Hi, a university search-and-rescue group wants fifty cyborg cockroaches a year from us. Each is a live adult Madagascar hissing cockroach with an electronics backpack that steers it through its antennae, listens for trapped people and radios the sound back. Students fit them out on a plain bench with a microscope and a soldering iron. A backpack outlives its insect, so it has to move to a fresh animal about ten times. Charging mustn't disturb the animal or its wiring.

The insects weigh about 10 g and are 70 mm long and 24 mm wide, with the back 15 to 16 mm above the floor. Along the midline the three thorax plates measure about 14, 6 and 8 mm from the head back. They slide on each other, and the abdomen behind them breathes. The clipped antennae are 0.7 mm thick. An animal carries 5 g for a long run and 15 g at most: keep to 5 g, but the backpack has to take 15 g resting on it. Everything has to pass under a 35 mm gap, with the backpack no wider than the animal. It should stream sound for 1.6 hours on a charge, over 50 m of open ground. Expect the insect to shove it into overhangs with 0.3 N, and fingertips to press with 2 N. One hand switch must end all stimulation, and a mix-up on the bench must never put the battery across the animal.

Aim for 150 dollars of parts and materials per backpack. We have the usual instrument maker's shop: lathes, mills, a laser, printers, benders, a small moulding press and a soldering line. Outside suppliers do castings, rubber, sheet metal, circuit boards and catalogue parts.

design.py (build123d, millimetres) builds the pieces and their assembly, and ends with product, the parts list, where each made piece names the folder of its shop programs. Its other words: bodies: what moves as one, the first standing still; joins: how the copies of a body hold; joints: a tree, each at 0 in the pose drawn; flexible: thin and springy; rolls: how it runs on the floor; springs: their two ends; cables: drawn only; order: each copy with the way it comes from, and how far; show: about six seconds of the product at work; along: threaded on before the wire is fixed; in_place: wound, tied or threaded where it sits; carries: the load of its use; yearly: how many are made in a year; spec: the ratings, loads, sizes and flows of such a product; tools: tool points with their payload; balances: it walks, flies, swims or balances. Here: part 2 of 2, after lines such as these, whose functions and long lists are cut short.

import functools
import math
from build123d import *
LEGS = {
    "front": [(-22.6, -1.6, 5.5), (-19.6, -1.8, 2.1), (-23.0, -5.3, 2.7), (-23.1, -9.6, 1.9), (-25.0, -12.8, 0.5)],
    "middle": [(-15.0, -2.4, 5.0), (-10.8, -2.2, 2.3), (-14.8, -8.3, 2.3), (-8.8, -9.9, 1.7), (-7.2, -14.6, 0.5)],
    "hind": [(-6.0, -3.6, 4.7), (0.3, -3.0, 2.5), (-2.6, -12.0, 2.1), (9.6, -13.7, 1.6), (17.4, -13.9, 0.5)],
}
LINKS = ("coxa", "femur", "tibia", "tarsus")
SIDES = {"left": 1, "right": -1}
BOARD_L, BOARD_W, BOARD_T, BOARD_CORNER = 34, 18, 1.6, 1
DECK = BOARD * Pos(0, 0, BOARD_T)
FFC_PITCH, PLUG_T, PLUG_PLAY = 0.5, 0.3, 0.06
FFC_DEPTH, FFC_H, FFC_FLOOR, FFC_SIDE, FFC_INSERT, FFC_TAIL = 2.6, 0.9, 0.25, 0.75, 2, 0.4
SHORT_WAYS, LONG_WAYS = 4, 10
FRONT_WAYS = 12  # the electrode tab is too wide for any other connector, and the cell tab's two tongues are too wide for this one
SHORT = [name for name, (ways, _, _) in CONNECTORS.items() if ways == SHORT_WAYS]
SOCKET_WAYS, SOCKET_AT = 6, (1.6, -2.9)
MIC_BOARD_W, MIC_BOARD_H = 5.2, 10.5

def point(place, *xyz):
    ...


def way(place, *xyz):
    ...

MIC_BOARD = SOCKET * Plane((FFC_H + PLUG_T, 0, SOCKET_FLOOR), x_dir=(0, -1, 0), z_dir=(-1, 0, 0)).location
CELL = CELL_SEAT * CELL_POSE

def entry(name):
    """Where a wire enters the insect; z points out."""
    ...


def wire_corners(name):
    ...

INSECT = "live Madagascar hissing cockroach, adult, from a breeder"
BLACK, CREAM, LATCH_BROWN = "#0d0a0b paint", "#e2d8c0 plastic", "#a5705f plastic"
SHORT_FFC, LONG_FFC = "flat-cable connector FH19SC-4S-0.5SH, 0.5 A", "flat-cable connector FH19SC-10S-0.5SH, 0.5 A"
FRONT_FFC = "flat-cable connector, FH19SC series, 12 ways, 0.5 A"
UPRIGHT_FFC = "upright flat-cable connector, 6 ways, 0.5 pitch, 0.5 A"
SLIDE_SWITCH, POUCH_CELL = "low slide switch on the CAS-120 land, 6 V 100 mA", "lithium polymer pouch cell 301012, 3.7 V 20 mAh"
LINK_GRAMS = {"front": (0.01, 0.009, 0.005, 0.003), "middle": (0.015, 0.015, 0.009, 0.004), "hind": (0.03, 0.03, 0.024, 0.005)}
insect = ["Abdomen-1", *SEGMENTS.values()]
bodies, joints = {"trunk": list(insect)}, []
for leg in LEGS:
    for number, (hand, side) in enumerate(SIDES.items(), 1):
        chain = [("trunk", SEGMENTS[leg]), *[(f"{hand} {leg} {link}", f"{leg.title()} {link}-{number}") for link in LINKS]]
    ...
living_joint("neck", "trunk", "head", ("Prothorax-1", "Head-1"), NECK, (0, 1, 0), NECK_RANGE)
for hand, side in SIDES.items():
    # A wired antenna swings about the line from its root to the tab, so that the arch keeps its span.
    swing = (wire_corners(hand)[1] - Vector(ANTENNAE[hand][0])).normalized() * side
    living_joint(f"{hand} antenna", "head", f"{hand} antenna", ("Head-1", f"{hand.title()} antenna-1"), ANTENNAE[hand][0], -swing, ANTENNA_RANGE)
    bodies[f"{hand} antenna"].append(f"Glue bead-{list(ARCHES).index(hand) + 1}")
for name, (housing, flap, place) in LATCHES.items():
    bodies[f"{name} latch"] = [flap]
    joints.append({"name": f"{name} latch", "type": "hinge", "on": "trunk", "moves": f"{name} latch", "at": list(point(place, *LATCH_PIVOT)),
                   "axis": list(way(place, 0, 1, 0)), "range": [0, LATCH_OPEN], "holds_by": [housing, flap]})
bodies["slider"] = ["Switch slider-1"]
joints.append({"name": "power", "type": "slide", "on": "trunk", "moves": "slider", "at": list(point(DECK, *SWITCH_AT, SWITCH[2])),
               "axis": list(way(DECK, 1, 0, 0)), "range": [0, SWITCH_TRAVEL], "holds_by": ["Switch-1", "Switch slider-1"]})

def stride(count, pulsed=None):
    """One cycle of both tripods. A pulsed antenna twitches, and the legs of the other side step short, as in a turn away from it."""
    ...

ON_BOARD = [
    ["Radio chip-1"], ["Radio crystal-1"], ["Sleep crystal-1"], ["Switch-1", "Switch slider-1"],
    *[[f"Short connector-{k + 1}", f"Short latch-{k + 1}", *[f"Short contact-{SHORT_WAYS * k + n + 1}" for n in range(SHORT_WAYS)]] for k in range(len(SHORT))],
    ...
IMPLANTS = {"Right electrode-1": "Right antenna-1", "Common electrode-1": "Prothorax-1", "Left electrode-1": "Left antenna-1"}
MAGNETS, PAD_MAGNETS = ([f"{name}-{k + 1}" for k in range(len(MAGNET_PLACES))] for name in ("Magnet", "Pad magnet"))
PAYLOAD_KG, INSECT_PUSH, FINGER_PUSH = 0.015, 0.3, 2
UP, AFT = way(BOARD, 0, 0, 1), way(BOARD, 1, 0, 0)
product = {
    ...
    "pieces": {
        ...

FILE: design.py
        "Metathorax": {"bought": INSECT, "material": "chitin", "finish": "#1f0e0c paint", "grams": 1.5},
        **{name: {"bought": INSECT, "material": "chitin", "finish": BLACK, "grams": grams}
           for name, grams in (("Mesothorax", 1.6), ("Prothorax", 1.2), ("Head", 0.18), ("Left antenna", 0.002), ("Right antenna", 0.005))},
        **{f"{leg.title()} {link}": {"bought": INSECT, "material": "chitin", "finish": BLACK, "grams": grams}
           for leg in LEGS for link, grams in zip(LINKS, LINK_GRAMS[leg])},
        "Magnet": {"bought": "MAGNET 3x1"},
        "Pad magnet": {"bought": "MAGNET 3x0.5"},
        "Radio chip": {"bought": "radio controller chip CC2530F256, QFN-40, 3 V 0.033 W", "material": "epoxy", "finish": "#26221f plastic", "grams": 0.09},
        "Radio crystal": {"bought": "crystal 32 MHz, size 2016", "material": "ceramic", "finish": "nickel", "grams": 0.006},
        "Sleep crystal": {"bought": "crystal 32.768 kHz, size 3215", "material": "ceramic", "finish": "nickel", "grams": 0.012},
        "Switch": {"bought": SLIDE_SWITCH, "material": "PPS", "finish": "#1e1d20 plastic", "grams": 0.05},
        "Switch slider": {"bought": SLIDE_SWITCH, "material": "PA6", "finish": CREAM, "grams": 0.001},
        "Short connector": {"bought": SHORT_FFC, "material": "LCP", "finish": CREAM, "grams": 0.01},
        "Short latch": {"bought": SHORT_FFC, "material": "PPS", "finish": LATCH_BROWN, "grams": 0.002},
        "Short contact": {"bought": SHORT_FFC, "material": "phosphor bronze", "finish": "gold", "flexible": True, "grams": 0.001},
        "Long connector": {"bought": LONG_FFC, "material": "LCP", "finish": CREAM, "grams": 0.015},
        "Long latch": {"bought": LONG_FFC, "material": "PPS", "finish": LATCH_BROWN, "grams": 0.004},
        "Long contact": {"bought": LONG_FFC, "material": "phosphor bronze", "finish": "gold", "flexible": True, "grams": 0.001},
        "Front connector": {"bought": FRONT_FFC, "material": "LCP", "finish": CREAM, "grams": 0.017},
        "Front latch": {"bought": FRONT_FFC, "material": "PPS", "finish": LATCH_BROWN, "grams": 0.005},
        "Front contact": {"bought": FRONT_FFC, "material": "phosphor bronze", "finish": "gold", "flexible": True, "grams": 0.001},
        "Upright socket": {"bought": UPRIGHT_FFC, "material": "LCP", "finish": CREAM, "grams": 0.04},
        "Socket latch": {"bought": UPRIGHT_FFC, "material": "PPS", "finish": LATCH_BROWN, "grams": 0.003},
        "Socket contact": {"bought": UPRIGHT_FFC, "material": "phosphor bronze", "finish": "gold", "flexible": True, "grams": 0.001},
        "Microphone": {"bought": "MEMS microphone SPQ0410, top port, 3 V 0.0005 W", "material": "brass", "finish": "gold", "grams": 0.02},
        "Cell": {"bought": POUCH_CELL, "material": "laminated foil", "finish": "aluminium", "grams": 0.55},
        "Cell lead": {"bought": POUCH_CELL, "material": "nickel", "finish": "nickel", "grams": 0.001},
        "Cell glue": {"bought": "flexible epoxy resin, one dab", "material": "epoxy", "finish": "clear", "grams": 0.03},
        "Wire glue": {"bought": "epoxy resin, one drop", "material": "epoxy", "finish": "clear", "grams": 0.003},
        "Pad glue": {"bought": "medical epoxy resin, one dab", "material": "epoxy", "finish": "clear", "grams": 0.02},
        "Glue bead": {"bought": "cyanoacrylate resin adhesive, one drop of gel", "material": "cyanoacrylate", "finish": "clear", "grams": 0.0002},
    },
    "bodies": bodies,
    "joints": joints,
    "joins": [
        ["Pad glue-1", "Metathorax-1", "glue"], ["Mount pad-1", "Pad glue-1", "glue"],
        *[join for upper, lower in zip(MAGNETS, PAD_MAGNETS) for join in ([lower, "Mount pad-1", "glue"], [upper, "Main board-1", "glue"], [upper, lower, "magnet"])],
        *[[unit[0], "Main board-1", "solder"] for unit in ON_BOARD],
        *[[tail, "Main board-1", "solder"] for unit in ON_BOARD for tail in unit[2:]],
        ["Microphone-1", "Microphone board-1", "solder"], ["Microphone brace-1", "Main board-1", "glue"],
        *[["Microphone board-1", f"Socket contact-{n + 1}", "clamp"] for n in range(SOCKET_WAYS)],
        *[["Electrode tab-1", f"Front contact-{n + 1}", "clamp"] for n in range(FRONT_WAYS)],
        *[["Cell tab-1", f"Short contact-{n + 1}", "clamp"] for n in range(SHORT_WAYS * len(SHORT))],
        *[[f"Cell lead-{k}", "Cell tab-1", "solder"] for k in (1, 2)], ["Cell shim-1", "Cell tab-1", "glue"], ["Seal tape-1", "Cell-1", "glue"],
        ["Cell glue-1", "Cell tab-1", "glue"], ["Cell-1", "Cell glue-1", "glue"], ["Cell wrap-1", "Cell-1", "glue"], ["Terminal tape-1", "Cell wrap-1", "glue"],
        *[join for k, (wire, host) in enumerate(IMPLANTS.items(), 1)
          for join in ([wire, "Electrode tab-1", "solder"], [wire, "Wire glue-1", "glue"], [f"Glue bead-{k}", host, "glue"])],
        ["Wire glue-1", "Electrode tab-1", "glue"], ["Common electrode-1", "Prothorax-1", "glue"],
    ],
    "springs": [{"copy": f"{hand.title()} electrode-1", "from": ["trunk", list(wire_corners(hand)[0])], "to": [f"{hand} antenna", list(entry(hand).origin)]} for hand in SIDES],
    # Supply and signals
    #   VBAT, 3.2 to 4.2 V, 35 mA sending: cell > leads > 250 mA fuse > J4 > switch SW1; back by J5 and the protector on the cell tab.
    #     Mean 9.3 mA while it streams 9 kbit/s: sending 4.4% of the time 1.5, listening for commands 2 ms after each packet 0.55,
    #     core 6.05, converter 0.65, lamp in short flashes 0.1, microphone, amplifier and regulator 0.3, pulses 0.15.
    #   CHARGE, 4.2 V at 10 mA: the bench charger's clip > pads TP1 to TP3 under the board's right edge > SW1 when off > J4. The cell stays plugged in,
    #     and the pad is dead while it runs. The cell's thermistor > J5 > TP2 is the charger's alone.
    #   +3V0, 200 mA at most, in regulation down to a spent cell: regulator U2 > radio controller U1, amplifier U3, and the microphone through J3.
    #   Steering: U1 P1.0 and P1.1 > 220 ohm > J1 > electrode tab > left and right electrode, monophasic pulses of
    #     2.9 V across 10 k of tissue; back by the common electrode. Between pulses the low pin discharges its electrode,
    #     and U1's watchdog ends a hung pulse after 0.25 s.
    #   Sensors: microphone > J3 > U3 > P0.0; electrode voltages > 220 k > P0.7 and P0.6.
    #   Stop: SW1 cuts the regulator and with it all pulses; the insect itself can't be stopped. In a reset the electrodes stay under 0.6 V.
    "cables": [],  # the three electrodes are the only wires, and they are pieces
    "order": [
        # On the bench: all soldering and plugging
        {"group": "harness", "steps": [
            {"put": ["Electrode tab-1"]},  # it lies with its pads up
            *[{"put": [wire], "from": list(-UP), "travel": 10} for wire in ("Left electrode-1", "Right electrode-1", "Common electrode-1")],
            {"put": ["Wire glue-1"], "in_place": "poured"}]},
        {"group": "ear", "steps": [{"put": ["Microphone board-1"]}, {"put": ["Microphone-1"], "from": list(-AFT), "travel": 10}]},
        {"group": "pouch", "steps": [{"put": ["Cell-1", "Cell lead-1", "Cell lead-2"]}, {"put": ["Seal tape-1"], "from": [0, -1, 0], "travel": 12}]},
        {"group": "battery", "steps": [
            {"put": ["Cell tab-1"]},
            {"put": ["Cell shim-1"], "from": list(-UP), "travel": 10},
            {"put": ["@pouch"], "from": list(UP), "travel": 10},
            {"put": ["Cell glue-1"], "in_place": "poured"},
            *[{"put": [tape], "from": list(way(CELL, 0, 0, 1)), "travel": 10} for tape in ("Cell wrap-1", "Terminal tape-1")]]},
        {"group": "backpack", "steps": [
            {"put": ["Main board-1"]},
            *[{"put": unit, "from": list(UP), "travel": 10} for unit in ON_BOARD],
            {"put": MAGNETS, "from": list(-UP), "travel": 10},  # a waxed mount pad holds them in place while their glue sets
            {"put": ["@ear"], "from": list(UP), "travel": 15},
            {"put": ["Microphone brace-1"], "from": list(UP), "travel": 15},
            {"put": ["@battery"], "path": [list(AFT * FFC_DEPTH), list(UP * 15)]},
            {"put": ["@harness"], "from": list(-AFT), "travel": 20}]},
        {"group": "mount", "steps": [{"put": ["Mount pad-1"]}, {"put": PAD_MAGNETS, "from": list(UP), "travel": 10}, {"put": ["Pad glue-1"], "in_place": "poured"}]},
        # On the chilled insect: the seated backpack holds the tab while forceps lead the soft wires' tips in.
        # From then on the tab stays where it is: the backpack is raised out of its pockets and drawn aft off it, and goes back the same way
        {"put": insect},
        {"put": ["@mount"], "from": list(UP), "travel": 10},
        {"put": ["@backpack"], "from": list(UP), "travel": 20},
        {"put": ["Glue bead-1", "Glue bead-2", "Glue bead-3"], "in_place": "poured"},
    ],
    "balances": True,
    "rolls": {"along": [-1, 0, 0], "wheels": []},
    "tools": [{"on": "Main board-1", "at": list(point(DECK, BOARD_L / 2, 0, 0)), "payload_kg": PAYLOAD_KG}],
    "carries": [{"on": ["Main board-1"], "newtons": round(9.81 * PAYLOAD_KG, 2)}],
    "show": [{"light": True, "seconds": 0.5}, *[step for count, pulsed in enumerate((None, "left", None, "right", None)) for step in stride(count, pulsed)]],
    "spec": {"grams": 12.6, "size": [70, None, 30], "volts": 3.7, "watts": 0.036, "run_hours": 1.6,
             # Estimates: the insect walks the microphone into an overhang or brushes along one; a fingertip works the switch and the front latch
             "loads": [*[{"on": "Microphone board-1", "newtons": INSECT_PUSH, "way": list(push), "at": list(point(MIC_BOARD, 0, MIC_BOARD_H, PLUG_T))} for push in (AFT, (0, 1, 0))],
                       *[{"on": copy, "newtons": FINGER_PUSH, "way": list(-UP)} for copy in ("Switch-1", "Front connector-1")]]},
}
